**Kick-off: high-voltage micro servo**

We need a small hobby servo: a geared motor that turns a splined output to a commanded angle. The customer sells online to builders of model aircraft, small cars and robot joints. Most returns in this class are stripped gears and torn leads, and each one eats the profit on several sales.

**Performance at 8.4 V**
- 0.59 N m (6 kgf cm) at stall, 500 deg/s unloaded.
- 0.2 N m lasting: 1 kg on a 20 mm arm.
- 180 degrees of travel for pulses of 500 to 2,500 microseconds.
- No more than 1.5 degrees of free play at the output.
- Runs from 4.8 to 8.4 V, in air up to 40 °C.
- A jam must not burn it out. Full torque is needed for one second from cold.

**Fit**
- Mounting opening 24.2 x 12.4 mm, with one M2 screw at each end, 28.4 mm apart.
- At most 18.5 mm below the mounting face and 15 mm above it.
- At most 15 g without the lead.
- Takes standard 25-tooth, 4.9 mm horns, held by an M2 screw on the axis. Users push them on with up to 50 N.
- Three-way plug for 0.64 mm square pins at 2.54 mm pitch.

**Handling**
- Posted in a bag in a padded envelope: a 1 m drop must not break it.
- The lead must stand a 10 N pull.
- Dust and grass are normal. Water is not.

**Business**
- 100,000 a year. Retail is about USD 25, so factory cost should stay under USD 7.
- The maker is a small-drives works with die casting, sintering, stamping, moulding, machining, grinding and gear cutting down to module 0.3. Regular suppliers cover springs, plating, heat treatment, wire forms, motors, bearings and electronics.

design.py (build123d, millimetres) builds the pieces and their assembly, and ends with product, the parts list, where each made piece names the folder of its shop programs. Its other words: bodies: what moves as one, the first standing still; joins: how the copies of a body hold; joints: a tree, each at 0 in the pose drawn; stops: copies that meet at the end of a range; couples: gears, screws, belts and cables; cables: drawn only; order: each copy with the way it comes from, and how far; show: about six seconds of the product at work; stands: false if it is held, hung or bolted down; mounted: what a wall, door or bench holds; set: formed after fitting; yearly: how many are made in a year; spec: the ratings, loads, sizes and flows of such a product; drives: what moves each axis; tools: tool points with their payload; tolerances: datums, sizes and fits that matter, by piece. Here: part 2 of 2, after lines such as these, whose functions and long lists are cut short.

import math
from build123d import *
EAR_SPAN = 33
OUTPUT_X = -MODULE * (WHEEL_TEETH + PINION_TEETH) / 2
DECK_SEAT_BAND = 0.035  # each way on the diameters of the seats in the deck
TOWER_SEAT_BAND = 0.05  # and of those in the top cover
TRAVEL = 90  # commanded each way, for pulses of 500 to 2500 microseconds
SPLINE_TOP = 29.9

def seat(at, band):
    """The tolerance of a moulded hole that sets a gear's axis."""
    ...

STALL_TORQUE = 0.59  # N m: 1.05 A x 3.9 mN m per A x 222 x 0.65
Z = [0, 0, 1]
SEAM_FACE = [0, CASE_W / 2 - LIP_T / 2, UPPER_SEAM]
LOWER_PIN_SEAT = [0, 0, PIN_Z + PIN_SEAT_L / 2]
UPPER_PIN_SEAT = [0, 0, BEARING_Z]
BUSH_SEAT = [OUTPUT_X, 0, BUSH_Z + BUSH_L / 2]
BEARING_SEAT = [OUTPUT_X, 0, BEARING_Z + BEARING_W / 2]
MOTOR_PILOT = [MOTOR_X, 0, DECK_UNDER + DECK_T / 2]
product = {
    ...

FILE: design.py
    "order": [
        {"group": "motor", "steps": [{"put": ["Motor can-1", "Motor rotor-1"]}, {"put": ["Motor pinion-1"], "from": Z, "travel": 5}]},
        {"group": "bottom gear", "steps": [{"put": ["Bottom wheel-1"]}, {"put": ["Bottom pinion-1"], "from": Z, "travel": 4}]},
        {"group": "centre gear", "steps": [{"put": ["Centre wheel-1"]}, {"put": ["Centre pinion-1"], "from": Z, "travel": 4}]},
        {"group": "top gear", "steps": [{"put": ["Top wheel-1"]}, {"put": ["Top pinion-1"], "from": Z, "travel": 4}]},
        # The spindle goes in first, to a height gauge, so that the wheel's press only tightens its seat; the jig lines the cam's lug up with its flat.
        {"group": "output gear", "steps": [
            {"put": ["Output shaft-1"]},
            {"put": ["Output spindle-1"], "from": [0, 0, -1], "travel": 6},
            {"put": ["Bearing inner ring-1", "Bearing outer ring-1"], "from": [0, 0, -1], "travel": 19},
            {"put": ["Shim-1"], "from": [0, 0, -1], "travel": 17},
            {"put": ["Stop cam-1"], "from": [0, 0, -1], "travel": 17},
            {"put": ["Output wheel-1"], "from": [0, 0, -1], "travel": 15}]},
        # Motor, potentiometer and lead are soldered to the board in a jig and tested, and go into the case as one.
        {"group": "electrics", "steps": [
            {"put": ["Control board-1"]},
            {"put": ["@motor"], "from": Z, "travel": 4},
            {"put": ["Potentiometer body-1", "Potentiometer shaft-1"], "from": Z, "travel": 4},
            {"put": ["Plug-1"], "from": Z, "travel": 6}]},
        {"put": ["Middle case-1"]},
        {"put": ["Bush-1"], "from": [0, 0, -1], "travel": 15},
        {"put": ["Gear pin-1"], "from": Z, "travel": 6},
        {"put": ["@electrics"], "from": [0, 0, -1], "travel": 18},
        {"put": ["@bottom gear"], "from": Z, "travel": 12},
        {"put": ["@centre gear"], "from": Z, "travel": 12},
        {"put": ["@top gear"], "from": Z, "travel": 12},
        # The spindle's point centres the centre gear; its flat, which fits one way only, enters the potentiometer before the last teeth meet.
        {"put": ["@output gear"], "from": Z, "travel": 20},
        {"put": ["Top cover-1"], "from": Z, "travel": 18},
        {"put": ["Bottom cover-1"], "from": [0, 0, -1], "travel": 10},
        {"put": [f"Case screw-{n}" for n in (1, 2, 3, 4)], "from": [0, 0, -1], "travel": 24},
    ],
    "show": [
        {"move": {"output": TRAVEL}, "seconds": 1.2},
        {"move": {"output": -TRAVEL}, "seconds": 2},
        {"move": {"output": 60}, "seconds": 1.4},
        {"move": {"output": -30}, "seconds": 0.9},
        {"move": {"output": 0}, "seconds": 0.5},
    ],
    # The seats that set the gears' axes are placed from the upper seam and the gear pin's hole.
    "tolerances": {
        "Middle case": {"datums": [SEAM_FACE, LOWER_PIN_SEAT, BUSH_SEAT],
                        "features": [seat(at, DECK_SEAT_BAND) for at in (LOWER_PIN_SEAT, BUSH_SEAT, MOTOR_PILOT)]},
        "Top cover": {"datums": [SEAM_FACE, UPPER_PIN_SEAT, BEARING_SEAT],
                      "features": [seat(at, TOWER_SEAT_BAND) for at in (UPPER_PIN_SEAT, BEARING_SEAT)]},
    },
    "stands": False,
    "mounted": ["Top cover-1"],
    "spec": {
        "size": [EAR_SPAN, None, SPLINE_TOP],
        "grams": 12,
        "volts": 8.4,
        "watts": 8.8,
        "mates": [["Output shaft-1", "M2"]],
        "loads": [{"joint": "output", "newton_metres": STALL_TORQUE},
                  {"on": "Output shaft-1", "newtons": 29, "way": [0, 1, 0], "at": [OUTPUT_X, 0, SPLINE_TOP - 1]},  # stall on a 20 mm horn
                  {"on": "Output shaft-1", "newtons": 50, "way": [0, 0, -1], "at": [OUTPUT_X, 0, SPLINE_TOP]}],  # pushing the horn on
    },
}
